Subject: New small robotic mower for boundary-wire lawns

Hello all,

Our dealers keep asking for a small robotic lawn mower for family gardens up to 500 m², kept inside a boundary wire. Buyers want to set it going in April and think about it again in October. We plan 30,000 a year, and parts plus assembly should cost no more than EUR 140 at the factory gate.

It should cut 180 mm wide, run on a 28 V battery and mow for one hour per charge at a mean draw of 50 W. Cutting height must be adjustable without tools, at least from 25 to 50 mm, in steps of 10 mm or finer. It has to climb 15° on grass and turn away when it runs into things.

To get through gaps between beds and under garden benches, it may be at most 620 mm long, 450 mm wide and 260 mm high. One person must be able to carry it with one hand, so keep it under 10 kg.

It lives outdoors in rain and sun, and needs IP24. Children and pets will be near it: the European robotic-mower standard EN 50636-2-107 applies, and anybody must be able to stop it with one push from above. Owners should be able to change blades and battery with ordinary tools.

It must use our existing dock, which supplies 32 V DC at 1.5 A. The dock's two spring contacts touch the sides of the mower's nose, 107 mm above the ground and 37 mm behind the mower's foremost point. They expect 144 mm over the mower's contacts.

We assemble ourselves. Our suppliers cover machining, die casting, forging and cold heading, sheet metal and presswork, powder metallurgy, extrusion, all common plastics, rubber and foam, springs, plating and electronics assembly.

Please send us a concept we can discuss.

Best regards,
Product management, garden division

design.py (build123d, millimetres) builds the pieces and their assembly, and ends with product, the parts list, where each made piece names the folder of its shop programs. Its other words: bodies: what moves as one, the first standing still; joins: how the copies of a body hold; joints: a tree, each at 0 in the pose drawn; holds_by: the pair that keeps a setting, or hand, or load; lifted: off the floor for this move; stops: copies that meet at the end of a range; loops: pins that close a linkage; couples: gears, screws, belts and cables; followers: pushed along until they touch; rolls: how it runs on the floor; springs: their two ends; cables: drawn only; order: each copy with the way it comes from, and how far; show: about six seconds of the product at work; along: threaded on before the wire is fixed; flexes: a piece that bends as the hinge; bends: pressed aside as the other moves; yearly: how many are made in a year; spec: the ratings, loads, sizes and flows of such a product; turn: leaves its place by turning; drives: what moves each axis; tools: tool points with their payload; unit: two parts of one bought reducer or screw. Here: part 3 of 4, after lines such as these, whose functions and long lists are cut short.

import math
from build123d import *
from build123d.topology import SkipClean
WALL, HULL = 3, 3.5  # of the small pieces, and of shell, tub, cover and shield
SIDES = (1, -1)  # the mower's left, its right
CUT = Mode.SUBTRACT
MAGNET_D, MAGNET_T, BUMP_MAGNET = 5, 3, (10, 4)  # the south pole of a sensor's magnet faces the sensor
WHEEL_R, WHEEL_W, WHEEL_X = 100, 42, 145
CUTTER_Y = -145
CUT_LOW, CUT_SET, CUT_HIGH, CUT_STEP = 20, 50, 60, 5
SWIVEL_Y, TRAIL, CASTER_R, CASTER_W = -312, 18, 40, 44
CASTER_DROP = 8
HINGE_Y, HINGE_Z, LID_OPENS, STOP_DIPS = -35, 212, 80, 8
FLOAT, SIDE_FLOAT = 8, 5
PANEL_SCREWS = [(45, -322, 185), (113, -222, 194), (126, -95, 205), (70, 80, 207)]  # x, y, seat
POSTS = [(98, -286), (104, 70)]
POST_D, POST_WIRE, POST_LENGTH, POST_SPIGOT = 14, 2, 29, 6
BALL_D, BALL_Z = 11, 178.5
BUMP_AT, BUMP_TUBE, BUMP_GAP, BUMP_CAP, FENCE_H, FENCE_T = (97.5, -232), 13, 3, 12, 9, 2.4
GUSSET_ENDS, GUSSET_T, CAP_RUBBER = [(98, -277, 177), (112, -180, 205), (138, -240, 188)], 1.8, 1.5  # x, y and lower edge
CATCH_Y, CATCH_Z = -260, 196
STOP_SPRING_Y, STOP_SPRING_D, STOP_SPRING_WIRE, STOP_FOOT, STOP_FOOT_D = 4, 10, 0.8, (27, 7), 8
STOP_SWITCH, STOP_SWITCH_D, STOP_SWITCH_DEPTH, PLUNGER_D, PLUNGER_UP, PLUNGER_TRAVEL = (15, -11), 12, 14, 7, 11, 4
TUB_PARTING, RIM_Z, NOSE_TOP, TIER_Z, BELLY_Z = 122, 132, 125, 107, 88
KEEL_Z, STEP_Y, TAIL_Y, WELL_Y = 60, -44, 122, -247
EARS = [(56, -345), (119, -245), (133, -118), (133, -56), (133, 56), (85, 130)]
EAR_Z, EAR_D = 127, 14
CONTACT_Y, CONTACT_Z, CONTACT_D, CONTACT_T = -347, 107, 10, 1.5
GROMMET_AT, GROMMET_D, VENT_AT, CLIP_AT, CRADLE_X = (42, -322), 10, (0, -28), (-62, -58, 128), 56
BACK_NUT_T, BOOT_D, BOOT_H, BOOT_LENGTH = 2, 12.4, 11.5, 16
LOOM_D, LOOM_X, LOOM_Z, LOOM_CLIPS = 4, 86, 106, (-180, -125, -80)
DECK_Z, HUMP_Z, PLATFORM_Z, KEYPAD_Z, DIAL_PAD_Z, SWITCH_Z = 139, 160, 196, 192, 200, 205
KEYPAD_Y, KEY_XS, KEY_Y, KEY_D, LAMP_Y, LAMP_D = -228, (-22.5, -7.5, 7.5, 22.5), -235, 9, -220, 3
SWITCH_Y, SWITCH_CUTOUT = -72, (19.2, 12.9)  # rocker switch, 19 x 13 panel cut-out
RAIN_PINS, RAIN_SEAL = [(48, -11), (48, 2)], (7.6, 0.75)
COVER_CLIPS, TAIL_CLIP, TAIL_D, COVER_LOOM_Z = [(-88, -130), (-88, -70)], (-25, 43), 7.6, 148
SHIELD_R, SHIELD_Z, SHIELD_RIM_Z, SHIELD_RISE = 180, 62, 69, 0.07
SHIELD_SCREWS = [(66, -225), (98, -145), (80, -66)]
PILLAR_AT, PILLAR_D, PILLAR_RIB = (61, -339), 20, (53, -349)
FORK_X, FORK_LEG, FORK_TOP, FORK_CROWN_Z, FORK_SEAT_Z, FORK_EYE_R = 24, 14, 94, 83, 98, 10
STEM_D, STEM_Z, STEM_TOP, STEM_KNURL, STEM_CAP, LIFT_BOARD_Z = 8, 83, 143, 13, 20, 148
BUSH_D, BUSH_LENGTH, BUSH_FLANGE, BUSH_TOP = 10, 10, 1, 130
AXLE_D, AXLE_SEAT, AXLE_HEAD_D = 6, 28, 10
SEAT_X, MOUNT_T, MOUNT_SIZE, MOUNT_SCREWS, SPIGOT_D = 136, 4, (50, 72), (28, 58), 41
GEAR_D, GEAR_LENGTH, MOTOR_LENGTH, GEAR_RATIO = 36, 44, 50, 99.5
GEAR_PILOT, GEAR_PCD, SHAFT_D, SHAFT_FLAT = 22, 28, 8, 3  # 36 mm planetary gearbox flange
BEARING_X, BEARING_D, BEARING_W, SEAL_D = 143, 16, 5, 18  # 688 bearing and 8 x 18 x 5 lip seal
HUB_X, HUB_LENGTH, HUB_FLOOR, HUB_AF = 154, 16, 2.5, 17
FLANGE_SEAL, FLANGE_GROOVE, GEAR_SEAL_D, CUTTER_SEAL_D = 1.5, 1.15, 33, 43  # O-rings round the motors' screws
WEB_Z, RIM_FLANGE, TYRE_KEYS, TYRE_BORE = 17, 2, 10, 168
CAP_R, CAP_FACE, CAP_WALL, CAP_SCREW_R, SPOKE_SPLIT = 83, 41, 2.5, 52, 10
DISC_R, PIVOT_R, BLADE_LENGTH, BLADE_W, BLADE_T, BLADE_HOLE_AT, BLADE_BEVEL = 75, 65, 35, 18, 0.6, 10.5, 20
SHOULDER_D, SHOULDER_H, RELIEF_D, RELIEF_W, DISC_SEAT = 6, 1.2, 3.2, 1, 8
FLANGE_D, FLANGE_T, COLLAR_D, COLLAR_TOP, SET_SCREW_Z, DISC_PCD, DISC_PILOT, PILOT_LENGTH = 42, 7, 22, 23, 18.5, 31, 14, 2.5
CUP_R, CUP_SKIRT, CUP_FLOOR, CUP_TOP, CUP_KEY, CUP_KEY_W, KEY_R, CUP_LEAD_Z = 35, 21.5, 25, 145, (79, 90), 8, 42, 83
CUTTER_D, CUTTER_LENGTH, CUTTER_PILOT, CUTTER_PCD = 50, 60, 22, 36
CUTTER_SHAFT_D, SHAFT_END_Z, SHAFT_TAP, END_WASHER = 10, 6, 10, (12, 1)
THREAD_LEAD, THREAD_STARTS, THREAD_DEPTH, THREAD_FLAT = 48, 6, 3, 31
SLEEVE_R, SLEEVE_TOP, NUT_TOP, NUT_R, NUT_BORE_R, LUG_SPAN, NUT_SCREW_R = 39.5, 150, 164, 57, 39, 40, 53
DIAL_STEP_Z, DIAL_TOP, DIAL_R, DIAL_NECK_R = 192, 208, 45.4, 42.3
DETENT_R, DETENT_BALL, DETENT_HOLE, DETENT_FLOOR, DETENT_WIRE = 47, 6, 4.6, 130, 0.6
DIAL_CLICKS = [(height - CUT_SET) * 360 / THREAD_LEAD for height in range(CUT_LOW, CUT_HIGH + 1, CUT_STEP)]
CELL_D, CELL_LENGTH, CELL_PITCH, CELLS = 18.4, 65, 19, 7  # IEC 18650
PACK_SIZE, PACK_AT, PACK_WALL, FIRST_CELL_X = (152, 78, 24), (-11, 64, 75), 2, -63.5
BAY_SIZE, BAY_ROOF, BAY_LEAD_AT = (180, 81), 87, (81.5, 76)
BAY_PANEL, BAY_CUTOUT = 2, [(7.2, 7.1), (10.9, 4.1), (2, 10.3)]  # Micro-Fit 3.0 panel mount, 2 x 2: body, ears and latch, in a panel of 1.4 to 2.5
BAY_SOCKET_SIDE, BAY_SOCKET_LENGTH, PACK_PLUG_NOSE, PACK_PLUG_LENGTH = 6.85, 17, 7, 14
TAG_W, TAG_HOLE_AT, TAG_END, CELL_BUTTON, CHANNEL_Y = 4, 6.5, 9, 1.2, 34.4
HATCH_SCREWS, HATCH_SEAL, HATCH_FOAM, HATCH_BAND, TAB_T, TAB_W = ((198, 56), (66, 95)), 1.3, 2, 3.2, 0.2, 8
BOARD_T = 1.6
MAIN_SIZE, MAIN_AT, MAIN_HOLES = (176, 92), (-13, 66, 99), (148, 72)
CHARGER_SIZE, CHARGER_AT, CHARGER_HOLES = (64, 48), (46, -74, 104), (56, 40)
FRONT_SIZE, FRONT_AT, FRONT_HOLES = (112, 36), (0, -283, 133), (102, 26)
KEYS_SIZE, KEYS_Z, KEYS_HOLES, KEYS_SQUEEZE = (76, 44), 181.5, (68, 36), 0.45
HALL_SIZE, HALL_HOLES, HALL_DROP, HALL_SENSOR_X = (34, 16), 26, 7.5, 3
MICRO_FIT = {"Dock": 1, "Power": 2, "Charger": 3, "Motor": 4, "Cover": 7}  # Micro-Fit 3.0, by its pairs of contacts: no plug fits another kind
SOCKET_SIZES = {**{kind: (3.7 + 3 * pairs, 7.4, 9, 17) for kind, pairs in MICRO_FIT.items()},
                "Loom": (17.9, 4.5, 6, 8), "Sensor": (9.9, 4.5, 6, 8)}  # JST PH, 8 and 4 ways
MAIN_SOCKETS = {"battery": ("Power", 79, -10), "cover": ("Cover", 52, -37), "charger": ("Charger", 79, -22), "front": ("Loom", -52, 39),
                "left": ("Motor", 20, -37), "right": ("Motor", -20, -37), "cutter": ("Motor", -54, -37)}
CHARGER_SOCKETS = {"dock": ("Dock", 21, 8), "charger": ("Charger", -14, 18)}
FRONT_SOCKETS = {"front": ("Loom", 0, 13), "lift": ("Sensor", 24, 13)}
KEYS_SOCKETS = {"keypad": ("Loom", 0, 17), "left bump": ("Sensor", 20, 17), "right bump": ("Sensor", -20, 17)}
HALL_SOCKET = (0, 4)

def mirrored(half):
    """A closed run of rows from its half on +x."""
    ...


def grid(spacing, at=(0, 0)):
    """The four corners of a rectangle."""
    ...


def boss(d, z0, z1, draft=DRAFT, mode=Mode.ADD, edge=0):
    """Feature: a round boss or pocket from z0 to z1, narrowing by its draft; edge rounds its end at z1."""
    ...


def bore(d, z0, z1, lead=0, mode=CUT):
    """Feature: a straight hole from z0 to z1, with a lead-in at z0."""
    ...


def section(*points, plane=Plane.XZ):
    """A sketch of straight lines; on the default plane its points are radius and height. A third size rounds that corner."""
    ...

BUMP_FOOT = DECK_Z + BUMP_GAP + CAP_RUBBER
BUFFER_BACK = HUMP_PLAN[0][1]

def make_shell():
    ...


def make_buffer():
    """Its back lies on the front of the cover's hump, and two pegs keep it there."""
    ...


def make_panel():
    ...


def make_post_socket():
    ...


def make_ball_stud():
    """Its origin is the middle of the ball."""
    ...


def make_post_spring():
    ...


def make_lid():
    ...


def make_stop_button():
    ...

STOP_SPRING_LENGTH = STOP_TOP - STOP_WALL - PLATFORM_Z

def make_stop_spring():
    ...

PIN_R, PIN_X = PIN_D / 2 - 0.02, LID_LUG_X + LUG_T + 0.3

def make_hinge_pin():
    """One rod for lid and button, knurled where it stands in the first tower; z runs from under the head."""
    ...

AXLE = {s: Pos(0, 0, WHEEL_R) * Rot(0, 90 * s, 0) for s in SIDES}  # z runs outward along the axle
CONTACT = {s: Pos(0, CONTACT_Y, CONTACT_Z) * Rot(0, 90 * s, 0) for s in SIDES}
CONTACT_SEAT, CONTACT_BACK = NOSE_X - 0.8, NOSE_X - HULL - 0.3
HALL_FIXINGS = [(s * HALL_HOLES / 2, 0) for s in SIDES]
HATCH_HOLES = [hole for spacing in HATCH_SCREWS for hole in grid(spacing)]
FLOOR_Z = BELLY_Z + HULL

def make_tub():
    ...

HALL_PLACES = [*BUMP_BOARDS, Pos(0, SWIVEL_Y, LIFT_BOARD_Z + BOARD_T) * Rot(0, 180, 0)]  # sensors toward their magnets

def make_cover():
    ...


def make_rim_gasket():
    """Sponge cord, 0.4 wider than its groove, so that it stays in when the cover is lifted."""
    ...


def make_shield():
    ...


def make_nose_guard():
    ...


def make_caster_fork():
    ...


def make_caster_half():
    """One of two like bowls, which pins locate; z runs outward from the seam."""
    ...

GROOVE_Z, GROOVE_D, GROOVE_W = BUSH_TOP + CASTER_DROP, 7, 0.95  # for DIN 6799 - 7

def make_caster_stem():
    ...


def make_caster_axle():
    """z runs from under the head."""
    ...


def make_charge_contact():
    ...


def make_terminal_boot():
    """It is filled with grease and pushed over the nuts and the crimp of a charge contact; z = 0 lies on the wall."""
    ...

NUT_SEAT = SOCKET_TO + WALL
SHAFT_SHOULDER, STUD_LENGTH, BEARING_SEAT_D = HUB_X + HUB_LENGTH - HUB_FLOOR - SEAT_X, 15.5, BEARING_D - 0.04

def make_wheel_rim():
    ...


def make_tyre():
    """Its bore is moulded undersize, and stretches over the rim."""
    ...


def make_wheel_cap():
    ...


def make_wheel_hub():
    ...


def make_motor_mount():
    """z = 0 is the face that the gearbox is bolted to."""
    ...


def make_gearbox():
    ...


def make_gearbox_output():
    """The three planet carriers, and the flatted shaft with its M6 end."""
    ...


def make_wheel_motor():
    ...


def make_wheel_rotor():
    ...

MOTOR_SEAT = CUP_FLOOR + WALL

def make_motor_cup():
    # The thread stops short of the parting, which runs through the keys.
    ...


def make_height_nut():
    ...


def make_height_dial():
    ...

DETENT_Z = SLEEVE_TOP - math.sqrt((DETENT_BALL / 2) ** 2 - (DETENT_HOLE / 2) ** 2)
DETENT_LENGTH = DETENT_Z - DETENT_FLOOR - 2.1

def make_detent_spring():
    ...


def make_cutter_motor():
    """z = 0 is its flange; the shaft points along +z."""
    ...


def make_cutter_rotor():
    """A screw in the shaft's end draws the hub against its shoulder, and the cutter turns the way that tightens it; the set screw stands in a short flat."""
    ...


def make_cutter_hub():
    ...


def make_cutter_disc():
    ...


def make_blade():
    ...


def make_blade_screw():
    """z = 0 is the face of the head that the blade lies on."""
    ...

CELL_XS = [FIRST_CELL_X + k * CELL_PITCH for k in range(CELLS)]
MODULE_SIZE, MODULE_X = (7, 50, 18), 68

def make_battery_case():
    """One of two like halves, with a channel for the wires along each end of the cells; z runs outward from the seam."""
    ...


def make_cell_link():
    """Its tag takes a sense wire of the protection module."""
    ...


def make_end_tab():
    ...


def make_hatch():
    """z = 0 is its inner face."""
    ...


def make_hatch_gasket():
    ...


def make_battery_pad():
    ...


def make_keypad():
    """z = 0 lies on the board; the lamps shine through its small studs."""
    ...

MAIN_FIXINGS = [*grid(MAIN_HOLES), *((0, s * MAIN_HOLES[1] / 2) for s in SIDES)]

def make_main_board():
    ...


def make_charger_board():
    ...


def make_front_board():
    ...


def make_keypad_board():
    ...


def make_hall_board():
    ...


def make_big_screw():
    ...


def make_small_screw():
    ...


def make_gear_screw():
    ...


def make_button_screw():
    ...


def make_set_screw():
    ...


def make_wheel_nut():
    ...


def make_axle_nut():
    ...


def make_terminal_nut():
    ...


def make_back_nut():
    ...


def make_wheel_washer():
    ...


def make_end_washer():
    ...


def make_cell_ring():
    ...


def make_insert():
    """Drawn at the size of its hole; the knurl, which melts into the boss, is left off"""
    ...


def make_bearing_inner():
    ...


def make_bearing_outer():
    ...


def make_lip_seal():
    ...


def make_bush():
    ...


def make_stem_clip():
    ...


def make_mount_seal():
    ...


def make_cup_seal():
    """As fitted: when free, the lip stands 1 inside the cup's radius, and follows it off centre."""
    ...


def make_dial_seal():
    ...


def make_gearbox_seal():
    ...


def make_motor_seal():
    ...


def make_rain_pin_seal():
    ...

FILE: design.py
def end_cap(outer, inner, length):
    with BuildPart() as cap:
        boss(outer, 0, length, 0)
        fillet(cap.edges().sort_by(Axis.Z)[-1], 1.5)
        bore(inner, 0, length - CAP_RUBBER)
    return cap.part


def make_stem_cap():
    return end_cap(18, 15.4, STEM_CAP)


def make_bump_cap():
    return end_cap(BUMP_TUBE + 2 * CAP_RUBBER, BUMP_TUBE - 0.4, BUMP_CAP)


def slug(d, length, edge):
    with BuildPart() as body:
        boss(d, 0, length, 0)
        chamfer(body.edges().filter_by(GeomType.CIRCLE), edge)
    return body.part


def make_magnet():
    return slug(MAGNET_D, MAGNET_T, 0.2)


def make_bump_magnet():
    return slug(*BUMP_MAGNET, 0.2)


def make_detent_ball():
    with BuildPart() as ball:
        Sphere(DETENT_BALL / 2)
    return ball.part


def make_cell():
    with BuildPart() as cell:
        add(slug(CELL_D, CELL_LENGTH - CELL_BUTTON, 0.4))
        boss(6.6, CELL_LENGTH - CELL_BUTTON, CELL_LENGTH, 0)
    return cell.part


def make_protection_module():
    with BuildPart() as module:
        Box(*MODULE_SIZE)
    return module.part


def make_main_switch():
    with BuildPart() as switch:
        for size, z in (((19, 12.7, 11), -11), ((21, 15, 2), 0)):
            with Locations((0, 0, z)):
                Box(*size, align=(Align.CENTER, Align.CENTER, Align.MIN))
        with Locations((3.5, 0, -14), (-3.5, 0, -14)):
            Box(0.8, 4.8, 6.2)
        extrude(section((-10.1, -2), (10.1, -2), (9.4, -7), (-9.4, -7)), 3, both=True)  # barbs
        extrude(section((-8, 2), (8, 2), (8, 5), (0, 3), (-8, 3), plane=Plane.XZ), 5, both=True)
    return switch.part


def make_stop_switch():
    """z = 0 is the panel's face."""
    r, depth = STOP_SWITCH_D / 2, STOP_SWITCH_DEPTH
    with BuildPart() as switch:
        revolve(section((0, -depth), (r, -depth), (r, 0), (r + 2, 0), (r + 2, 2), (r, 3), (0, 3)))
        extrude(section((-r - 0.6, -HULL), (r + 0.6, -HULL), (r - 0.2, -HULL - 5), (0.2 - r, -HULL - 5)), 1.5, both=True)  # barbs
        bore(PLUNGER_D + 0.1, 3, -2 - PLUNGER_TRAVEL)
        with Locations((0, 1.2, -depth - 2), (0, -1.2, -depth - 2)):
            Box(2.8, 0.5, 4)
    return switch.part


def make_stop_plunger():
    with BuildPart() as plunger:
        boss(PLUNGER_D, -2, PLUNGER_UP, 0)
        fillet(plunger.edges().sort_by(Axis.Z)[-1], 2.5)
    return plunger.part


def make_grommet():
    """It comes on its lead."""
    r = GROMMET_D / 2
    with BuildPart() as grommet:
        revolve(section((0.9, -1.5), (r - 0.1, -1.5), (r + 0.7, 0), (r + 0.1, 0), (r + 0.1, HULL), (r + 1.5, HULL), (r + 1, HULL + 1), (0.9, HULL + 1)))
    return grommet.part


def make_vent():
    with BuildPart() as vent:
        revolve(section((0, -3), (6, -3), (7, -2), (7, 0), (4.15, 0), (4.15, HULL), (4.7, HULL), (3.5, 7), (2.5, 7), (2.5, -1), (0, -1)))
    return vent.part


def make_ring_terminal():
    with BuildPart() as terminal:
        with BuildSketch():
            Circle(4)
            Rectangle(8, 3.4, align=(Align.MIN, Align.CENTER))
            Circle(2.15, mode=CUT)
        extrude(amount=0.8)
        with Locations(Pos(0, 0, 1.7) * Rot(0, 90, 0)):
            boss(3.3, 7, 12, 0)
    return terminal.part


def plug_body(kind, grip=0.04):
    length, width, _, top = SOCKET_SIZES[kind]
    with BuildPart() as plug:
        with Locations((0, 0, 1.5)):
            Box(length - 1.4 + grip, width - 1.4 + grip, top - 1.5, align=(Align.CENTER, Align.CENTER, Align.MIN))
        with Locations((0, -width / 2, 2.5)):  # key
            Box(2.4, 1, top - 2.5, align=(Align.CENTER, Align.MIN, Align.MIN))
    return plug.part


def socket_body(kind):
    with BuildPart() as socket:
        Box(*SOCKET_SIZES[kind][:3], align=(Align.CENTER, Align.CENTER, Align.MIN))
        add(plug_body(kind, 0), mode=CUT)
    return socket.part


def make_motor_socket():
    return socket_body("Motor")


def make_power_socket():
    return socket_body("Power")


def make_dock_socket():
    return socket_body("Dock")


def make_charger_socket():
    return socket_body("Charger")


def make_cover_socket():
    return socket_body("Cover")


def make_bay_socket():
    """z = 0 is its mouth, 2 below the panel."""
    side, ear, barb = BAY_SOCKET_SIDE, BAY_CUTOUT[1][0] / 2, 2 + BAY_PANEL
    with BuildPart() as socket:
        Box(side, side, BAY_SOCKET_LENGTH, align=(Align.CENTER, Align.CENTER, Align.MIN))
        extrude(section(*mirrored([(ear + 1.2, 1), (ear + 1.2, 2), (ear - 0.1, 2), (ear - 0.1, barb), (ear + 0.5, barb), (side / 2, barb + 8)])), 1.95, both=True)  # ears
        Box(side - 1.2, side - 1.2, PACK_PLUG_NOSE, align=(Align.CENTER, Align.CENTER, Align.MIN), mode=CUT)
    return socket.part


def make_pack_plug():
    side = BAY_SOCKET_SIDE
    with BuildPart() as plug:
        Box(side - 1.16, side - 1.16, PACK_PLUG_NOSE, align=(Align.CENTER, Align.CENTER, Align.MIN))
        Box(side, side, PACK_PLUG_LENGTH - PACK_PLUG_NOSE, align=(Align.CENTER, Align.CENTER, Align.MAX))
    return plug.part


def make_loom_socket():
    return socket_body("Loom")


def make_sensor_socket():
    return socket_body("Sensor")


def make_motor_plug():
    return plug_body("Motor")


def make_power_plug():
    return plug_body("Power")


def make_dock_plug():
    return plug_body("Dock")


def make_charger_plug():
    return plug_body("Charger")


def make_cover_plug():
    return plug_body("Cover")


def make_loom_plug():
    return plug_body("Loom")


def make_sensor_plug():
    return plug_body("Sensor")


# Places
FLIP = Rot(180, 0, 0)
polar = lambda radius, count, start=0: [Rot(0, 0, start + 360 * k / count) * Pos(radius, 0) for k in range(count)]

along = lambda x: [AXLE[s] * Pos(0, 0, x) for s in SIDES]
turning = lambda x: [place * Rot(0, 0, -90) for place in along(x)]
CUTTER, SLEEVE, SWIVEL = Pos(0, CUTTER_Y, CUT_SET), Pos(0, CUTTER_Y, 0), Pos(0, SWIVEL_Y, 0)
CUTTER_MOTOR = CUTTER * Pos(0, 0, MOTOR_SEAT) * FLIP
PIVOTS = [CUTTER * place for place in polar(PIVOT_R, 3)]
CASTER = Pos(0, SWIVEL_Y - TRAIL, CASTER_R) * Rot(0, 90, 0)
PACK, HATCH = Pos(PACK_AT), Pos(0, PACK_AT[1], KEEL_Z - HATCH_SEAL)
cell_end = lambda x, s: PACK * Pos(x, s * CELL_LENGTH / 2, 0) * Rot(-90 * s, 0, 0)
LINKS = [(x + CELL_PITCH / 2, (-1) ** k) for k, x in enumerate(CELL_XS[:-1])]  # x and side
END_TABS = [(CELL_XS[0], -1), (CELL_XS[-1], 1)]
BAY_SOCKET = Pos(*BAY_LEAD_AT, BAY_ROOF - 2)
STOP_SWITCHES = [Pos(x, y, PLATFORM_Z) for x, y in mirrored([STOP_SWITCH])]
# Each charge lead's ring is clamped between two nuts, so that no plastic carries its contact pressure.
BACK_NUTS = [CONTACT[s] * Pos(0, 0, CONTACT_BACK + 0.4) * FLIP * Rot(0, 0, -90) for s in SIDES]
KEYS_BOARD = Pos(0, KEYPAD_Y, KEYS_Z - BOARD_T)
TERMINALS = [*(place * Pos(0, 0, BACK_NUT_T) for place in BACK_NUTS), *(Pos(x, y, PLATFORM_Z - HULL) * FLIP * Rot(0, 0, 180) for x, y in RAIN_PINS)]
SOCKETS = [  # board, lead, kind, place
    *(("Main board-1", lead, kind, Pos(MAIN_AT) * Pos(x, y, BOARD_T)) for lead, (kind, x, y) in MAIN_SOCKETS.items()),
    *(("Charger board-1", lead, kind, Pos(CHARGER_AT) * Pos(x, y, BOARD_T)) for lead, (kind, x, y) in CHARGER_SOCKETS.items()),
    *(("Front board-1", lead, kind, Pos(FRONT_AT) * Pos(x, y, BOARD_T)) for lead, (kind, x, y) in FRONT_SOCKETS.items()),
    *(("Keypad board-1", lead, kind, KEYS_BOARD * Pos(x, y) * FLIP) for lead, (kind, x, y) in KEYS_SOCKETS.items()),
    *((f"Hall board-{k + 1}", lead, "Sensor", place * Pos(*HALL_SOCKET) * FLIP) for k, (lead, place) in enumerate(zip(("left bump", "right bump", "lift"), HALL_PLACES))),
]
sockets_of = lambda wanted: [place for _, _, kind, place in SOCKETS if kind == wanted]

if __name__ == "__main__":
    big_screw, small_screw, gear_screw, button_screw, magnet = make_big_screw(), make_small_screw(), make_gear_screw(), make_button_screw(), make_magnet()
    each = lambda piece, places: [place * piece for place in places]
    assembly = Compound(children=[
        Pos() * make_tub(),  # Tub-1
        Pos() * make_cover(),  # Cover-1
        Pos(0, 0, (RIM_Z + DECK_Z - HULL) / 2) * make_rim_gasket(),  # Rim gasket-1
        *each(big_screw, [Pos(x, y, EAR_Z + HULL) for x, y in mirrored(EARS)]),  # Cover screw
        Pos() * make_shield(),  # Shield-1
        *each(big_screw, [Pos(x, y, BELLY_Z - HULL) * FLIP for x, y in mirrored(SHIELD_SCREWS)]),  # Shield screw
        Pos() * make_nose_guard(),  # Nose guard-1
        *each(big_screw, [Pos(x, y, SHIELD_Z - WALL) * FLIP for x, y in mirrored([PILLAR_AT])]),  # Guard screw
        *each(make_charge_contact(), [CONTACT[s] * Pos(0, 0, CONTACT_SEAT) for s in SIDES]),  # Charge contact
        *each(make_charge_contact(), [Pos(x, y, PLATFORM_Z) for x, y in RAIN_PINS]),  # Rain pin
        *each(make_rain_pin_seal(), [Pos(x, y, PLATFORM_Z - RAIN_SEAL[1] / 2) for x, y in RAIN_PINS]),  # Rain pin seal
        *each(make_back_nut(), BACK_NUTS),  # Back nut
        *each(make_terminal_boot(), BACK_NUTS),  # Terminal boot
        *each(make_ring_terminal(), TERMINALS),  # Ring terminal
        *each(make_terminal_nut(), [place * Pos(0, 0, 0.8) for place in TERMINALS]),  # Terminal nut
        *each(make_grommet(), [Pos(x, y, NOSE_TOP - HULL) for x, y in mirrored([GROMMET_AT])]),  # Grommet
        Pos(*VENT_AT, KEEL_Z) * make_vent(),  # Vent-1

        Pos() * make_shell(),  # Shell-1
        Pos() * make_panel(),  # Panel-1
        *each(small_screw, [Pos(x, y, seat - 2.5) * FLIP for x, y, seat in mirrored(PANEL_SCREWS)]),  # Panel screw
        *each(make_post_socket(), [Pos(x, y, BALL_Z) for x, y in mirrored(POSTS)]),  # Post socket
        *each(make_ball_stud(), [Pos(x, y, BALL_Z) for x, y in mirrored(POSTS)]),  # Ball stud
        *each(make_post_spring(), [Pos(x, y, DECK_Z) for x, y in mirrored(POSTS)]),  # Post spring
        *each(make_bump_magnet(), [Pos(x, y, BUMP_FOOT) for x, y in mirrored([BUMP_AT])]),  # Bump magnet
        *each(make_bump_cap(), [Pos(x, y, DECK_Z + BUMP_GAP + BUMP_CAP) * FLIP for x, y in mirrored([BUMP_AT])]),  # Bump cap
        Pos(0, BUFFER_BACK, DECK_Z) * make_buffer(),  # Buffer-1

        Pos() * make_lid(),  # Lid-1
        Pos(0, CATCH_Y, CATCH_Z + 0.2) * magnet,  # Lid magnet-1
        Pos(0, CATCH_Y, CATCH_Z - MAGNET_T) * magnet,  # Catch magnet-1
        Pos(PIN_X, HINGE_Y, HINGE_Z) * Rot(0, -90, 0) * make_hinge_pin(),  # Hinge pin-1
        Pos() * make_stop_button(),  # Stop button-1
        *each(make_stop_switch(), STOP_SWITCHES),  # Stop switch
        *each(make_stop_plunger(), STOP_SWITCHES),  # Stop plunger
        Pos(0, STOP_SPRING_Y, PLATFORM_Z) * make_stop_spring(),  # Stop spring-1
        Pos(0, SWITCH_Y, SWITCH_Z) * make_main_switch(),  # Main switch-1
        Pos(0, KEYPAD_Y, KEYS_Z) * make_keypad(),  # Keypad-1

        *each(make_motor_mount(), along(SEAT_X)),  # Motor mount
        *each(make_mount_seal(), along(SEAT_X - 1.4)),  # Mount seal
        *each(big_screw, [place * Pos(x, y) for place in along(SEAT_X + MOUNT_T) for x, y in grid(MOUNT_SCREWS)]),  # Mount screw
        *each(make_gearbox_seal(), along(SEAT_X + FLANGE_GROOVE / 2)),  # Gearbox seal
        *each(make_gearbox(), along(SEAT_X)),  # Gearbox
        *each(make_gearbox_output(), turning(SEAT_X)),  # Gearbox output
        *each(make_wheel_motor(), along(SEAT_X - GEAR_LENGTH)),  # Wheel motor
        *each(make_wheel_rotor(), along(SEAT_X - GEAR_LENGTH)),  # Wheel rotor
        *each(gear_screw, [place * hole for place in along(SEAT_X + MOUNT_T) for hole in polar(GEAR_PCD / 2, 4, 45)]),  # Gearbox screw
        *each(make_bearing_outer(), along(BEARING_X)),  # Bearing outer ring
        *each(make_bearing_inner(), along(BEARING_X)),  # Bearing inner ring
        *each(make_lip_seal(), along(BEARING_X + BEARING_W)),  # Lip seal
        *each(make_wheel_hub(), turning(HUB_X)),  # Wheel hub
        *each(make_wheel_rim(), turning(WHEEL_X)),  # Wheel rim
        *each(make_tyre(), turning(WHEEL_X)),  # Tyre
        *each(make_wheel_washer(), along(WHEEL_X + NUT_SEAT)),  # Wheel washer
        *each(make_wheel_nut(), along(WHEEL_X + NUT_SEAT + 1.6)),  # Wheel nut
        *each(make_wheel_cap(), turning(WHEEL_X)),  # Wheel cap
        *each(small_screw, [place * hole for place in turning(WHEEL_X + WEB_Z + CAP_WALL) for hole in polar(CAP_SCREW_R, 3, 60)]),  # Cap screw

        CUTTER * make_motor_cup(),  # Motor cup-1
        SLEEVE * Pos(0, 0, BELLY_Z) * make_cup_seal(),  # Cup seal-1
        CUTTER * Pos(0, 0, MOTOR_SEAT - FLANGE_GROOVE / 2) * make_motor_seal(),  # Motor seal-1
        CUTTER_MOTOR * make_cutter_motor(),  # Cutter motor-1
        CUTTER_MOTOR * make_cutter_rotor(),  # Cutter rotor-1
        *each(button_screw, [CUTTER * hole * Pos(0, 0, CUP_FLOOR) * FLIP for hole in polar(CUTTER_PCD / 2, 4, 45)]),  # Motor screw
        CUTTER * make_cutter_hub(),  # Cutter hub-1
        CUTTER * Pos(SHAFT_FLAT + 8, 0, SET_SCREW_Z) * Rot(0, 90, 0) * make_set_screw(),  # Set screw-1
        CUTTER * Pos(0, 0, DISC_SEAT - PILOT_LENGTH - END_WASHER[1]) * make_end_washer(),  # End washer-1
        CUTTER * Pos(0, 0, DISC_SEAT - PILOT_LENGTH - END_WASHER[1]) * FLIP * button_screw,  # End screw-1
        CUTTER * make_cutter_disc(),  # Cutter disc-1
        *each(button_screw, [CUTTER * hole * Pos(0, 0, DISC_SEAT - WALL) * FLIP for hole in polar(DISC_PCD / 2, 3, 60)]),  # Disc screw
        *each(make_insert(), [place * Pos(0, 0, SHOULDER_H) * FLIP for place in PIVOTS]),  # Insert
        *each(make_blade(), PIVOTS),  # Blade
        *each(make_blade_screw(), PIVOTS),  # Blade screw
        SLEEVE * make_height_nut(),  # Height nut-1
        SLEEVE * make_height_dial(),  # Height dial-1
        *each(small_screw, [SLEEVE * hole * Pos(0, 0, NUT_TOP + WALL) for hole in polar(NUT_SCREW_R, 3, 90)]),  # Dial screw
        SLEEVE * Pos(0, 0, DIAL_STEP_Z + 2.2) * make_dial_seal(),  # Dial seal-1
        SLEEVE * Pos(0, -DETENT_R, DETENT_FLOOR) * make_detent_spring(),  # Detent spring-1
        SLEEVE * Pos(0, -DETENT_R, DETENT_Z) * make_detent_ball(),  # Detent ball-1

        SWIVEL * make_caster_fork(),  # Caster fork-1
        SWIVEL * make_caster_stem(),  # Caster stem-1
        *each(make_bush(), [SWIVEL * Pos(0, 0, FORK_SEAT_Z), SWIVEL * Pos(0, 0, BUSH_TOP) * FLIP]),  # Swivel bush
        SWIVEL * Pos(0, 0, GROOVE_Z) * make_stem_clip(),  # Stem clip-1
        SWIVEL * Pos(0, 0, STEM_TOP - MAGNET_T) * magnet,  # Lift magnet-1
        SWIVEL * Pos(0, 0, NOSE_TOP) * make_stem_cap(),  # Stem cap-1
        *each(make_caster_half(), [CASTER, CASTER * Rot(0, 180, 0)]),  # Caster half
        CASTER * Pos(0, 0, -AXLE_SEAT) * make_caster_axle(),  # Caster axle-1
        CASTER * Pos(0, 0, AXLE_SEAT) * make_axle_nut(),  # Axle nut-1

        *each(make_battery_case(), [PACK * FLIP, PACK]),  # Battery case
        *each(make_cell(), [cell_end(x, (-1) ** (k + 1)) * FLIP for k, x in enumerate(CELL_XS)]),  # Cell
        *each(make_cell_ring(), [cell_end(x, (-1) ** k) * Pos(0, 0, -CELL_BUTTON) for k, x in enumerate(CELL_XS)]),  # Cell ring
        *each(make_cell_link(), [cell_end(x, s) * Rot(0, 0, 90 - 90 * s) for x, s in LINKS]),  # Cell link
        *each(make_end_tab(), [cell_end(x, s) * Rot(0, 0, 90 + 90 * s) for x, s in END_TABS]),  # End tab
        PACK * Pos(MODULE_X, 0) * make_protection_module(),  # Protection module-1
        HATCH * Pos(PACK_AT[0], 0, -0.85) * make_battery_pad(),  # Battery pad-1
        HATCH * Pos(0, 0, (HATCH_SEAL - HATCH_FOAM) / 2) * make_hatch_gasket(),  # Hatch gasket-1
        HATCH * make_hatch(),  # Hatch-1
        *each(big_screw, [HATCH * Pos(x, y, -WALL) * FLIP for x, y in HATCH_HOLES]),  # Hatch screw
        BAY_SOCKET * make_bay_socket(),  # Bay socket-1
        BAY_SOCKET * make_pack_plug(),  # Pack plug-1

        Pos(MAIN_AT) * make_main_board(),  # Main board-1
        *each(small_screw, [Pos(MAIN_AT) * Pos(x, y, BOARD_T) for x, y in MAIN_FIXINGS]),  # Main board screw
        Pos(CHARGER_AT) * make_charger_board(),  # Charger board-1
        *each(small_screw, [Pos(CHARGER_AT) * Pos(x, y, BOARD_T) for x, y in grid(CHARGER_HOLES)]),  # Charger screw
        Pos(FRONT_AT) * make_front_board(),  # Front board-1
        *each(small_screw, [Pos(FRONT_AT) * Pos(x, y, BOARD_T) for x, y in grid(FRONT_HOLES)]),  # Front board screw
        KEYS_BOARD * make_keypad_board(),  # Keypad board-1
        *each(small_screw, [KEYS_BOARD * Pos(x, y) * FLIP for x, y in grid(KEYS_HOLES)]),  # Keypad screw
        *each(make_hall_board(), HALL_PLACES),  # Hall board
        *each(small_screw, [place * Pos(x, y) * FLIP for place in HALL_PLACES for x, y in HALL_FIXINGS]),  # Hall board screw
        *each(make_motor_socket(), sockets_of("Motor")),  # Motor socket
        *each(make_power_socket(), sockets_of("Power")),  # Power socket
        *each(make_dock_socket(), sockets_of("Dock")),  # Dock socket
        *each(make_charger_socket(), sockets_of("Charger")),  # Charger socket
        *each(make_cover_socket(), sockets_of("Cover")),  # Cover socket
        *each(make_loom_socket(), sockets_of("Loom")),  # Loom socket
        *each(make_sensor_socket(), sockets_of("Sensor")),  # Sensor socket
        *each(make_motor_plug(), sockets_of("Motor")),  # Motor plug
        *each(make_power_plug(), sockets_of("Power")),  # Power plug
        *each(make_dock_plug(), sockets_of("Dock")),  # Dock plug
        *each(make_charger_plug(), sockets_of("Charger")),  # Charger plug
        *each(make_cover_plug(), sockets_of("Cover")),  # Cover plug
        *each(make_loom_plug(), sockets_of("Loom")),  # Loom plug
        *each(make_sensor_plug(), sockets_of("Sensor")),  # Sensor plug
    ])


BLACK, GLOSS, ORANGE, STAINLESS = "#2e2f33 plastic", "#17181b plastic", "#f95a1e plastic", "stainless steel"
UP, DOWN, AHEAD, ASTERN, LEFT, RIGHT = [0, 0, 1], [0, 0, -1], [0, -1, 0], [0, 1, 0], [1, 0, 0], [-1, 0, 0]
WHEELS = (("left", 1, 1), ("right", 2, -1))  # name, number of its copies, side
GEARMOTOR = "brushless gear motor 36 mm, 28 V 15 W, with planetary gearbox 99.5:1 and Hall sensors"
CUTTER_UNIT = "brushless motor 50 mm, 28 V 60 W 2900 rpm, Hall sensors, two sealed ball bearings, shouldered shaft tapped M4"
STOP_UNIT = "snap-in push switch 12 mm with its panel gasket, IP67, one normally closed contact that opens after 1 mm, spring return"
CONNECTORS = {**{kind: f"Micro-Fit 3.0 {{}} 2x{pairs}, 8 A" for kind, pairs in MICRO_FIT.items()}, "Loom": "JST PH {} 8-way, 2 A", "Sensor": "JST PH {} 4-way, 2 A"}
FLEX_Z = DECK_Z + POST_LENGTH / 2
FLEX = math.degrees(math.asin(FLOAT / (BALL_Z - FLEX_Z)))
POST_NAMES = ["float", "post 2", "post 3", "post 4"]


def made(name, material, finish, **more):
    return {name: {"folder": name.lower().replace(" ", "_"), "material": material, "finish": finish, **more}}


def bought(names, what, **more):
    return {name: {"bought": what, **more} for name in names.split(", ")}


def copies(name, count, first=1):
    return [f"{name}-{k}" for k in range(first, first + count)]


def put(names, way=None, travel=30, **more):
    return {"put": names.split(", ") if isinstance(names, str) else names, **({"from": way, "travel": travel} if way else {}), **more}


def tapped(d, pitch, circle, depth):
    return [{"male": False, "d": d, "pitch": pitch, "from": [*place.position], "to": [*(place.position - Vector(0, 0, depth))]} for place in polar(circle / 2, 4, 45)]


def stud(d, pitch, z0, z1):
    return [{"male": True, "d": d, "pitch": pitch, "from": [0, 0, z0], "to": [0, 0, z1]}]


def connector(k, part):
    kind = SOCKETS[k][2]
    return f"{kind} {part}-{[row[2] for row in SOCKETS[:k + 1]].count(kind)}"


def on_board(name, part):
    return [connector(k, part) for k, row in enumerate(SOCKETS) if row[0].startswith(name)]


def leaving(place, length):
    """The end of a lead, and its first corner."""
    return [place.position, (place * Pos(0, 0, length)).position]


def plug(name, lead, z, aside=0):
    """A lead from its plug to the height z."""
    kind, place = next(row[2:] for row in SOCKETS if row[0].startswith(name) and row[1] == lead)
    end = place * Pos(aside, 0, SOCKET_SIZES[kind][3])
    return leaving(end, abs(z - end.position.Z))


def terminal(k, length):
    return leaving(TERMINALS[k] * Pos(12, 0, 1.7) * Rot(0, 90, 0), length)


def cable(d, start, corners, end, finish="black rubber", carried=()):
    """A lead in straight runs, with bends of four diameters' radius."""
    points = [Vector(p) for p in (*start, *corners, *end[::-1])]
    ways = [(b - a).normalized() for a, b in zip(points, points[1:])]
    run = [(points[0], ways[0])]
    for corner, before, after in zip(points[1:], ways, ways[1:]):
        back = 4 * d * math.tan(math.radians(before.get_angle(after)) / 2)
        run += [(corner - before * back, before), (corner + after * back, after)]
    run.append((points[-1], ways[-1]))
    kept = [spot for k, spot in enumerate(run) if k == 0 or (spot[0] - run[k - 1][0]).length > 0.5]
    return {"d": d, "finish": finish, "through": [*carried, *(["frame", [*p], [*way]] for p, way in kept)]}


def tail(d, start, corners, u, v, finish):
    """A lead of the cover's loom. All pass its last clip as one bundle, at u across and v up, and loop over the main board to one plug."""
    (x, y), z = TAIL_CLIP, COVER_LOOM_Z + v
    end, over = (point + Vector(-u, -v) for point in plug("Main", "cover", z))
    return cable(d, start, [*corners, (x + u, y - 22, z), (x + u, y + 40 - u, z), (over.X, y + 40 - u, z)], [end, over], finish)


def cell_wire(d, x, s, tag_z, lane, finish):
    """A wire from the tag of a link or end tab, along the case's channel, to the protection module."""
    start, corners = (x, s * (CELL_LENGTH / 2 + TAB_T + d / 2), tag_z), [(x + 14, s * CHANNEL_Y, lane)] * (x < CELL_XS[-1])
    points = [Vector(PACK_AT) + Vector(p) for p in (start, *corners, (MODULE_X, s * CHANNEL_Y, lane), (MODULE_X, s * MODULE_SIZE[1] / 2, lane))]
    return cable(d, points[:1], points[1:-1], points[-1:], finish)


def pack_lead(d, up, aside, finish):
    """A wire from the protection module, in a loop through the free end of the bay, to the pack's plug."""
    x, y, z = PACK_AT[0] + PACK_SIZE[0] / 2, PACK_AT[1] + aside, PACK_AT[2] + up
    end = BAY_SOCKET * FLIP * Pos(1.5 * up, -aside, PACK_PLUG_LENGTH - PACK_PLUG_NOSE)
    return cable(d, [(PACK_AT[0] + MODULE_X + MODULE_SIZE[0] / 2, y, z)], [(x + 5.5 + aside, y, z), (x + 5.5 + aside, y - 18, z - 4), (x + 22 - aside, y - 18, z - 7)], leaving(end, 11), finish)


POLES = ((1, "red rubber"), (-1, "black rubber"))
CUTTER_LEAD = [["cup", [0, CUTTER_Y + y, CUT_SET + CUP_LEAD_Z], ASTERN] for y in (CUTTER_D / 2, SLEEVE_R + 5)]


def drive_group(side, n, s):
    out, back = [s, 0, 0], [-s, 0, 0]
    return {"group": f"{side} drive", "steps": [
        put(f"Motor mount-{n}"), put(f"Bearing outer ring-{n}, Bearing inner ring-{n}", out, 20), put(f"Mount seal-{n}, Gearbox seal-{n}", back, 15),
        put(f"Gearbox-{n}, Gearbox output-{n}, Wheel motor-{n}, Wheel rotor-{n}", back, 60), put(copies("Gearbox screw", 4, 4 * n - 3), out), put(f"Lip seal-{n}", out, 40)]}


def wheel_steps(side, n, s):
    out = [s, 0, 0]
    return [{"group": f"{side} wheel", "steps": [put(f"Wheel rim-{n}"), put(f"Tyre-{n}", out, 50)]}, put(f"Wheel hub-{n}", out), put(f"@{side} wheel", out, 50),
            put(f"Wheel washer-{n}", out), put(f"Wheel nut-{n}", out), put(f"Wheel cap-{n}", out), put(copies("Cap screw", 3, 3 * n - 2), out)]


product = {
    "name": "Robotic lawn mower",
    "yearly": 30000,
    "pieces": {
        **made("Shell", "ASA", BLACK), **made("Panel", "ASA", ORANGE), **made("Lid", "PC", GLOSS), **made("Stop button", "ASA", "#dc1f2c plastic"),
        **made("Tub", "ABS", BLACK), **made("Cover", "ASA", ORANGE), **made("Shield", "ABS", GLOSS), **made("Nose guard", "PP", BLACK), **made("Hatch", "ABS", BLACK),
        **made("Buffer", "rubber EPDM", "black rubber"), **made("Terminal boot", "rubber EPDM", "black rubber"), **made("Hatch gasket", "foam", "grey foam"), **made("Battery pad", "foam", "black foam"),
        **made("Post socket", "rubber EPDM", "black rubber"), **made("Ball stud", "acetal (POM)", "white plastic"), **made("Keypad", "silicone", "light grey plastic"),
        **made("Post spring", "stainless steel 304", STAINLESS, flexible=True),
        **made("Stop spring", "stainless steel 304", STAINLESS), **made("Detent spring", "stainless steel 304", STAINLESS),
        **made("Wheel rim", "PA6-GF30", ORANGE), **made("Tyre", "rubber EPDM", "black rubber"), **made("Wheel cap", "ASA", GLOSS),
        **made("Wheel hub", "sintered stainless steel", STAINLESS), **made("Motor mount", "PA6-GF30", BLACK),
        **made("Motor cup", "PA6-GF30", BLACK), **made("Height nut", "acetal (POM)", "white plastic"), **made("Height dial", "ABS", BLACK),
        **made("Cutter hub", "aluminium 6061-T6", "aluminium", threads=[
            *({"male": False, "d": 4, "pitch": 0.7, "from": [*(hole.position + Vector(0, 0, DISC_SEAT))], "to": [*(hole.position + Vector(0, 0, DISC_SEAT + FLANGE_T))]} for hole in polar(DISC_PCD / 2, 3, 60)),
            {"male": False, "d": 4, "pitch": 0.7, "from": [COLLAR_D / 2, 0, SET_SCREW_Z], "to": [SHAFT_D / 2, 0, SET_SCREW_Z]}]),
        **made("Cutter disc", "PA6-GF30", BLACK), **made("Blade", "stainless steel 420", STAINLESS),
        **made("Blade screw", "stainless steel 304", STAINLESS, threads=stud(4, 0.7, SHOULDER_H + 7, SHOULDER_H + RELIEF_W)),
        **made("Caster fork", "PA6-GF30", BLACK), **made("Caster half", "PA6", BLACK), **made("Caster stem", "stainless steel 304", STAINLESS),
        **made("Caster axle", "stainless steel 304", STAINLESS, threads=stud(5, 0.8, 2 * AXLE_SEAT + 7.5, 2 * AXLE_SEAT - 0.2)),
        **made("Hinge pin", "stainless steel 304", STAINLESS),
        **{name: {"folder": "charge_contact", "material": "brass C260", "finish": "nickel", "threads": stud(4, 0.7, -12, -1)} for name in ("Charge contact", "Rain pin")},
        **made("Battery case", "ABS V0", "#24508f plastic"),
        **made("Cell link", "steel DC01", "nickel"), **made("End tab", "steel DC01", "nickel"),
        **made("Main board", "FR4", "green"), **made("Charger board", "FR4", "green"), **made("Front board", "FR4", "green"), **made("Keypad board", "FR4", "green"), **made("Hall board", "FR4", "green"),
        **bought("Cover screw, Shield screw, Guard screw, Mount screw, Hatch screw", "TAPPING 3.9x13", finish=STAINLESS),
        **bought("Panel screw, Cap screw, Dial screw, Main board screw, Charger screw, Front board screw, Keypad screw, Hall board screw", "TAPPING 2.9x9.5", finish=STAINLESS),
        # Gearbox, motor, disc, end, set and blade screws carry a pre-applied locking patch, which isn't drawn
        **bought("Gearbox screw", "ISO7045 M3x10", finish=STAINLESS), **bought("Motor screw, Disc screw, End screw", "ISO7380 M4x10", finish=STAINLESS),
        **bought("Set screw", "ISO4026 M4x8", finish=STAINLESS), **bought("Insert", "INSERT M4x6"), **bought("Wheel washer", "ISO7089 M6", finish=STAINLESS),
        **bought("Wheel nut", "ISO7040 M6", finish=STAINLESS), **bought("Axle nut", "ISO7040 M5", finish=STAINLESS), **bought("Terminal nut", "ISO10511 M4", finish=STAINLESS),
        **bought("Back nut", "ISO4035 M4", finish="brass"), **bought("End washer", "large washer ISO 7093, 4.3 x 12 x 1", material="stainless steel 304", finish=STAINLESS, grams=0.8),
        **bought("Stem clip", "DIN6799 7", finish=STAINLESS), **bought("Detent ball", "BALL 6"),
        **bought("Bearing outer ring, Bearing inner ring", "BEARING 688"),
        **bought("Mount seal", "ORING 41x2"), **bought("Gearbox seal", "ORING 33x1.5"), **bought("Motor seal", "ORING 43x1.5"), **bought("Rain pin seal", "ORING 5x1"),
        **bought("Dial seal", "ORING 84x4"),  # 50 Shore and greased, so that the dial turns with about 1 N m
        **bought("Cup seal", "rod lip seal 70 x 78 x 5", material="rubber NBR", finish="black rubber", grams=4),
        **bought("Rim gasket", "EPDM sponge sealing cord 5 mm, 1.31 m, ends bonded", material="foam", finish="grey foam", grams=13),
        **bought("Bump magnet", "MAGNET 10x4"), **bought("Lid magnet, Catch magnet, Lift magnet", "MAGNET 5x3"),
        **bought("Stop switch", STOP_UNIT, material="PA6", finish="black plastic", grams=4), **bought("Stop plunger", STOP_UNIT, material="PA6", finish="red plastic", grams=0.5),
        **bought("Cell ring", "self-adhesive insulating ring for an 18650 cell", material="card", finish="#4f7d62 plastic", grams=0.1),
        **bought("Cell", "lithium-ion cell 18650, 3.6 V 3 Ah, in a steel can", material="steel DC01", finish="#5b7fe0 plastic", grams=48),
        **bought("Main switch", "sealed rocker switch 19 x 13 with its panel gasket, IP65, 10 A 30 V DC", material="PA6", finish="black plastic", grams=5),
        **bought("Bay socket", "Micro-Fit 3.0 panel-mount socket 2x2, 8 A", material="PA6", finish="white plastic", grams=1),
        **bought("Pack plug", "Micro-Fit 3.0 plug 2x2, 8 A", material="PA6", finish="white plastic", grams=1),
        **bought("Stem cap", "rubber end cap for a 16 mm tube, 20 long", material="rubber EPDM", finish="black rubber", grams=2),
        **bought("Bump cap", "rubber end cap for a 13 mm tube, 12 long", material="rubber EPDM", finish="black rubber", grams=1.3),
        **bought("Lip seal", "shaft seal 8 x 18 x 5", material="rubber NBR", finish="black rubber", grams=2),
        **bought("Swivel bush", "flanged plain bush 8 x 10 x 10", material="acetal (POM)", finish="dark grey plastic", grams=1),
        **bought("Grommet", "cable grommet for a 10 mm hole", material="rubber EPDM", finish="black rubber", grams=0.6),
        **bought("Vent", "press-in membrane vent 8 mm, IP67", material="TPE", finish="light grey plastic", grams=1),
        **bought("Ring terminal", "crimp ring terminal M4", material="copper", finish="tin", grams=0.6),
        **bought("Protection module", "7S lithium protection module 29.4 V 10 A with balancer and thermistor", material="FR4", finish="#1d5c38 plastic", grams=18),
        **bought("Gearbox", GEARMOTOR, material="sintered steel", finish="steel", grams=170, threads=tapped(3, 0.5, GEAR_PCD, 7)),
        **bought("Gearbox output", GEARMOTOR, material="alloy steel 42CrMo4", finish="steel", grams=105, threads=stud(6, 1, SHAFT_SHOULDER + STUD_LENGTH, SHAFT_SHOULDER + 1.5)),
        **bought("Wheel motor", GEARMOTOR, material="mild steel S235", finish="zinc steel", grams=190), **bought("Wheel rotor", GEARMOTOR, material="steel C45", finish="steel", grams=55),
        **bought("Cutter motor", CUTTER_UNIT, material="mild steel S235", finish="zinc steel", grams=420, threads=tapped(4, 0.7, CUTTER_PCD, 8)),
        **bought("Cutter rotor", CUTTER_UNIT, material="steel C45", finish="steel", grams=165,
                 threads=[{"male": False, "d": 4, "pitch": 0.7, "from": [0, 0, MOTOR_SEAT - SHAFT_END_Z], "to": [0, 0, MOTOR_SEAT - SHAFT_END_Z - SHAFT_TAP]}]),
        **{f"{kind} {part}": {"bought": what.format(part), "material": "PA6", "finish": "white plastic", "grams": 1} for kind, what in CONNECTORS.items() for part in ("socket", "plug")},
    },
    "bodies": {
        "frame": ["Tub-1"],
        **{f"{side} wheel": [*(f"{name}-{n}" for name in ("Gearbox output", "Bearing inner ring", "Wheel hub", "Wheel rim", "Tyre", "Wheel washer", "Wheel nut", "Wheel cap")), *copies("Cap screw", 3, 3 * n - 2)] for side, n, _ in WHEELS},
        **{f"{side} rotor": [f"Wheel rotor-{n}"] for side, n, _ in WHEELS},
        "cup": ["Motor cup-1", "Motor seal-1", "Cutter motor-1", *copies("Motor screw", 4)],
        "disc": ["Cutter rotor-1", "Cutter hub-1", "Set screw-1", "End washer-1", "End screw-1", "Cutter disc-1", *copies("Disc screw", 3), *copies("Insert", 3), *copies("Blade screw", 3)],
        **{f"blade {k}": [f"Blade-{k}"] for k in (1, 2, 3)},
        "dial": ["Height nut-1", "Height dial-1", *copies("Dial screw", 3), "Dial seal-1"],
        "detent": ["Detent ball-1"],
        "fork": ["Caster fork-1", "Caster stem-1", "Stem clip-1", "Lift magnet-1", "Caster axle-1", "Axle nut-1"],
        "caster wheel": copies("Caster half", 2),
        **{f"post {k}": [f"Ball stud-{k}"] for k in (1, 2, 3, 4)},
        "shell": ["Shell-1", "Panel-1", *copies("Panel screw", 8), *copies("Post socket", 4), *copies("Bump magnet", 2), *copies("Bump cap", 2)],
        "lid": ["Lid-1", "Lid magnet-1"],
        "stop button": ["Stop button-1"],
        **{f"plunger {k}": [f"Stop plunger-{k}"] for k in (1, 2)},
    },

    "joins": [
        *([f"{a}-{n}", f"{b}-{n}", "press"] for n in (1, 2) for a, b in (("Tyre", "Wheel rim"), ("Bearing outer ring", "Motor mount"), ("Lip seal", "Motor mount"))),
        # The bearing is pressed into the bare mount, so that no press force passes the gears; a medium-strength retaining compound keeps its inner ring from creeping on the shaft.
        *([f"Bearing inner ring-{n}", f"Gearbox output-{n}", "glue"] for n in (1, 2)),
        *([name, "Tub-1", "press"] for name in (*copies("Swivel bush", 2), *copies("Grommet", 2), "Vent-1", "Stem cap-1", "Cup seal-1")),
        *([name, "Cover-1", "press"] for name in ("Hinge pin-1", "Buffer-1", *copies("Post spring", 4))),
        *([f"Terminal boot-{n}", f"Terminal nut-{n}", "press"] for n in (1, 2)),
        *([f"Ball stud-{k}", f"Post spring-{k}", "press"] for k in (1, 2, 3, 4)),
        *([name, "Shell-1", "press"] for name in (*copies("Post socket", 4), *copies("Bump cap", 2))),
        *([name, "Cutter disc-1", "press"] for name in copies("Insert", 3)),  # knurled, and melted in with a hot tip
        ["Caster stem-1", "Caster fork-1", "press"], *([name, "Cover-1", "snap"] for name in ("Main switch-1", *copies("Stop switch", 2))), ["Bay socket-1", "Tub-1", "snap"],
        *([f"{name}-1", f"{seat}-1", "glue"] for name, seat in (("Lid magnet", "Lid"), ("Catch magnet", "Cover"), ("Lift magnet", "Caster stem"), ("Battery pad", "Hatch"))),
        *([name, "Shell-1", "glue"] for name in copies("Bump magnet", 2)), *([f"Cell ring-{k}", f"Cell-{k}", "glue"] for k in range(1, CELLS + 1)),
        [*copies("Caster half", 2), "weld"], [*copies("Battery case", 2), "weld"],  # ultrasonic; the ridges that melt away aren't drawn
        *([f"Cell link-{k}", cell, "weld"] for k in range(1, CELLS) for cell in copies("Cell", 2, k)), ["End tab-1", "Cell-1", "weld"], ["End tab-2", f"Cell-{CELLS}", "weld"],
        *([connector(k, "socket"), row[0], "solder"] for k, row in enumerate(SOCKETS)),
        *([connector(k, "plug"), connector(k, "socket"), "press"] for k in range(len(SOCKETS))), ["Pack plug-1", "Bay socket-1", "press"],  # the plugs also latch
    ],
    "joints": [
        *({"name": f"{side} {part}", "type": "hinge", "on": "frame", "moves": f"{side} {part}", "at": [s * x, 0, WHEEL_R], "axis": LEFT}
          for side, _, s in WHEELS for part, x in (("wheel", BEARING_X), ("rotor", SEAT_X - GEAR_LENGTH))),
        {"name": "dial", "type": "hinge", "on": "frame", "moves": "dial", "at": [0, CUTTER_Y, SLEEVE_TOP], "axis": DOWN, "range": [DIAL_CLICKS[0], DIAL_CLICKS[-1]], "holds_by": ["Detent ball-1", "Height nut-1"]},
        {"name": "cut height", "type": "slide", "on": "frame", "moves": "cup", "at": [0, CUTTER_Y, FLOOR_Z], "axis": UP, "range": [CUT_LOW - CUT_SET, CUT_HIGH - CUT_SET]},
        {"name": "detent", "type": "slide", "on": "frame", "moves": "detent", "at": [0, CUTTER_Y - DETENT_R, DETENT_Z], "axis": UP, "range": [-1.3, 0]},
        {"name": "cutter", "type": "hinge", "on": "cup", "moves": "disc", "at": [*CUTTER_MOTOR.position], "axis": UP},
        *({"name": f"blade {k}", "type": "hinge", "on": "disc", "moves": f"blade {k}", "at": [*place.position], "axis": UP} for k, place in enumerate(PIVOTS, 1)),
        {"name": "caster", "type": "turn-slide", "on": "frame", "moves": "fork", "at": [0, SWIVEL_Y, FORK_SEAT_Z], "axis": UP, "range": {"slide": [-CASTER_DROP, 0], "turn": [-180, 180]}, "lifted": True, "holds_by": "load"},
        {"name": "caster wheel", "type": "hinge", "on": "fork", "moves": "caster wheel", "at": [*CASTER.position], "axis": LEFT},
        # The posts bend in every direction, and the fences end the shell's float sideways too; only fore and aft is a joint
        *({"name": name, "type": "hinge", "on": "frame", "moves": f"post {k}", "at": [x, y, FLEX_Z], "axis": RIGHT, "range": [-FLEX, FLEX], "flexes": f"Post spring-{k}"}
          for k, (name, (x, y)) in enumerate(zip(POST_NAMES, mirrored(POSTS)), 1)),
        {"name": "shell", "type": "hinge", "on": "post 1", "moves": "shell", "at": [*POSTS[0], BALL_Z], "axis": RIGHT, "range": [-FLEX, FLEX]},
        {"name": "lid", "type": "hinge", "on": "frame", "moves": "lid", "at": [0, HINGE_Y, HINGE_Z], "axis": RIGHT, "range": [0, LID_OPENS], "holds_by": "hand"},
        {"name": "stop", "type": "hinge", "on": "frame", "moves": "stop button", "at": [0, HINGE_Y, HINGE_Z], "axis": RIGHT, "range": [0, STOP_DIPS]},
        *({"name": f"stop switch {k}", "type": "slide", "on": "frame", "moves": f"plunger {k}", "at": [*place.position], "axis": UP, "range": [-PLUNGER_TRAVEL, 0]} for k, place in enumerate(STOP_SWITCHES, 1)),
    ],
    "loops": [{"between": [f"post {k}", "shell"], "type": "ball", "at": [x, y, BALL_Z], "axis": RIGHT} for k, (x, y) in enumerate(mirrored(POSTS)[1:], 2)],
    "couples": [
        *({"follows": f"{side} rotor", "drive": f"{side} wheel", "ratio": GEAR_RATIO, "between": [f"Wheel rotor-{n}", f"Gearbox output-{n}"], "unit": True} for side, n, _ in WHEELS),
        {"follows": "cut height", "drive": "dial", "ratio": THREAD_LEAD / 360, "between": ["Motor cup-1", "Height nut-1"], "starts": THREAD_STARTS},
    ],
    "followers": [{"joint": "detent", "between": ["Detent ball-1", "Height nut-1"], "toward": 1},
                  *({"joint": f"stop switch {k}", "between": [f"Stop plunger-{k}", "Stop button-1"], "toward": 1} for k in (1, 2))],
    "bends": [["Buffer-1", "Shell-1"]],
    "stops": [
        {"joint": "dial", "at": DIAL_CLICKS[0], "between": ["Motor cup-1", "Tub-1"]}, {"joint": "dial", "at": DIAL_CLICKS[-1], "between": ["Motor cup-1", "Height nut-1"]},
        {"joint": "caster.slide", "at": 0, "between": ["Caster fork-1", "Swivel bush-1"]}, {"joint": "caster.slide", "at": -CASTER_DROP, "between": ["Stem clip-1", "Swivel bush-2"]},
        *({"joint": "float", "at": s * FLEX, "between": ["Bump cap-1", "Cover-1"]} for s in SIDES),
        {"joint": "lid", "at": 0, "between": ["Lid-1", "Cover-1"]}, {"joint": "lid", "at": LID_OPENS, "between": ["Lid-1", "Cover-1"]},
        {"joint": "stop", "at": 0, "between": ["Stop button-1", "Cover-1"]}, {"joint": "stop", "at": STOP_DIPS, "between": ["Stop button-1", "Cover-1"]},
    ],
    "springs": [
        *({"copy": f"Post spring-{k}", "from": ["frame", [x, y, DECK_Z]], "to": [f"post {k}", [x, y, DECK_Z + POST_LENGTH]]} for k, (x, y) in enumerate(mirrored(POSTS), 1)),
        {"copy": "Stop spring-1", "from": ["frame", [0, STOP_SPRING_Y, PLATFORM_Z]], "to": ["stop button", [0, STOP_SPRING_Y, PLATFORM_Z + STOP_SPRING_LENGTH]]},
        {"copy": "Detent spring-1", "from": ["frame", [0, CUTTER_Y - DETENT_R, DETENT_FLOOR]], "to": ["detent", [0, CUTTER_Y - DETENT_R, DETENT_FLOOR + DETENT_LENGTH]]},
    ],
    "drives": [
        *({"joint": f"{side} wheel", "by": [f"Wheel motor-{n}", f"Wheel rotor-{n}"], "rated": 2.45, "peak": 5, "speed": 229, "brake": False} for side, n, _ in WHEELS),
        {"joint": "cutter", "by": ["Cutter motor-1", "Cutter rotor-1"], "rated": 0.2, "peak": 0.35, "speed": 17400, "brake": False},
    ],
    "tools": [{"on": "Cutter disc-1", "at": [0, CUTTER_Y, CUT_SET], "payload_kg": 0}],
    "rolls": {"along": AHEAD, "wheels": [["left wheel", "Tyre-1"], ["right wheel", "Tyre-2"], ["caster wheel", *copies("Caster half", 2)]]},
    # Rails: VBAT, 21 to 29.3 V, 6 A peak, from the pack through its protection module, the 7 A fuse and the main switch; VM, from VBAT through the stop cut-off;
    #   +12V, 0.1 A, for the gate drivers and +3V3, 0.3 A, from two step-down converters that shut down under 21 V.
    # Charge: the dock's supply (32 V, 1.5 A), the nose contacts, and the charger board (3 A fuse; 1.4 A, then 29.2 V), which runs without the controller, so that a flat pack recovers.
    #   The controller holds it off when the current has tapered, or when the pack's thermistor reads under 0 or over 45 C.
    # Wheel motors (0.8 A, 1.6 A peak) and cutter (2.6 A, 4 A peak): one gate driver and three-phase bridge each, with a shunt; one 8-core lead each for phases and Hall sensors.
    #   The sensors are 3.3 V types with open collectors; the main board pulls them up and filters them.
    # Boundary coils and the lift sensor's board: the front board and its 8-core loom. Bump boards, keys and lamps (I2C): the keypad board. The small leads are two twisted pairs each.
    # The cover has one loom and one plug, for keypad board, stop switches, rain pins and main switch. Its 160 mm tail is plugged in with the cover held over the tub.
    # Stop: two normally closed switches. One clears a latch that cuts VM, as do overcurrent and, after 0.8 s, a lifted nose, a lost magnet or a broken wire;
    #   the other goes to the controller, which shorts the windings, and sets the latch again only after the start key.
    #   The controller reads the lift sensor's field without that delay, and brakes the cutter at once.
    #   It does the same when the tilt sensor, a chip on the main board, reads 25 degrees.
    # There are no mechanical brakes and no fans.
    "cables": [
        *(cell_wire(2, x, s, TAG_HOLE_AT, 2.4, finish) for (x, s), (_, finish) in zip(END_TABS[::-1], POLES)),
        *(cell_wire(1, x, s, -TAG_HOLE_AT, 0.2 - 1.4 * (k // 2), "white rubber") for k, (x, s) in enumerate(LINKS)),
        pack_lead(2, 1.05, -0.5, "red rubber"), pack_lead(2, -1.05, -0.5, "black rubber"), pack_lead(1, 0, 1.2, "white rubber"),
        *(cable(d, leaving(Pos(aside, 0) * BAY_SOCKET * Pos(0, 0, BAY_SOCKET_LENGTH), 26), [], plug("Main", "battery", 128, aside), finish)
          for d, aside, finish in ((2, 2.2, "red rubber"), (2, -2.2, "black rubber"), (1, 0, "white rubber"))),
        *(cable(4.5, [(s * (SEAT_X - GEAR_LENGTH - MOTOR_LENGTH), -8, WHEEL_R)], [(s * 22, -8, z) for z in (WHEEL_R, 137)], plug("Main", side, 137)) for side, _, s in WHEELS),
        cable(4.5, leaving(Pos(CLIP_AT) * Rot(0, -90, 0), 20), [(-82, -5, 139)], plug("Main", "cutter", 139), carried=CUTTER_LEAD),
        cable(LOOM_D, plug("Front", "front", 160), [(-36, -255, 160), (-36, -215, LOOM_Z + 14), *((-LOOM_X, y, z) for y, z in ((LOOM_CLIPS[0] - 18, LOOM_Z), (LOOM_CLIPS[-1] + 18, LOOM_Z), (-24, 124), (70, 126)))], plug("Main", "front", 126), "grey rubber"),
        *(cable(1.8, plug("Hall", "lift", 165, -2 * e), [(2 * e, -285, 165)], plug("Front", "lift", 165, 2 * e), finish) for e, finish in POLES),
        *(cable(2, terminal(k, GROMMET_AT[1] - CONTACT_Y - 12), [*((s * GROMMET_AT[0], GROMMET_AT[1], z) for z in (CONTACT_Z, 133.5)), *[(-25, -331, 133.5), (50, -331, 133.5)][:2 * k],
                                                                (65 - s, -300, 133), (65 - s, -240, 133), (LOOM_X - s, LOOM_CLIPS[0] - 18, LOOM_Z),
                                                                *((LOOM_X - s, CHARGER_AT[1] + CHARGER_SOCKETS["dock"][2], z) for z in (LOOM_Z, 134 - 1.2 * s))],
                plug("Charger", "dock", 134 - 1.2 * s, 1.2 * s), finish) for k, (s, finish) in enumerate(POLES)),
        cable(LOOM_D, plug("Charger", "charger", 140), [], plug("Main", "charger", 140)),
        *(cable(1.8, plug("Hall", f"{side} bump", 110, -2 * e), [(s * 50, BUMP_AT[1] + s * (HALL_SENSOR_X - 2 * e), z) for z in (110, 160)], plug("Keypad", f"{side} bump", 160, -2 * e), finish)
          for side, _, s in WHEELS for e, finish in POLES),
        tail(LOOM_D, plug("Keypad", "keypad", COVER_LOOM_Z), [(-58, -205, COVER_LOOM_Z), *((x, y + run, COVER_LOOM_Z) for (x, y), run in zip(COVER_CLIPS, (-22, 22)))], 0, 2.4, "grey rubber"),
        *(tail(2.4, leaving(place * FLIP * Pos(0, 0, STOP_SWITCH_DEPTH + 4), 30), [], 2.5 * s, -0.2, "black rubber") for s, place in zip(SIDES, STOP_SWITCHES)),
        *(tail(2.2, leaving(Pos(3.5 * s, SWITCH_Y, SWITCH_Z - 17) * FLIP, 42), [], 2.2 * s, -2.6, "red rubber") for s in SIDES),
        *(tail(1.6, terminal(2 + k, 8), [(x - 20, y, 153)], 0, -0.5 - 1.8 * k, "white rubber") for k, (x, y) in enumerate(RAIN_PINS)),
    ],
    "order": [
        put("Tub-1"), put("Swivel bush-1", DOWN), put("Swivel bush-2", UP), put("Vent-1, Bay socket-1", DOWN, 40), put(copies("Grommet", 2), UP, 15),
        *(step for _, n, s in WHEELS for step in (put(f"Charge contact-{n}", [s, 0, 0], 20),
          *(put(f"{name}-{n}", path=[[-14 * s, 0, 0], [0, 0, -30]]) for name in ("Back nut", "Ring terminal", "Terminal nut", "Terminal boot")))),
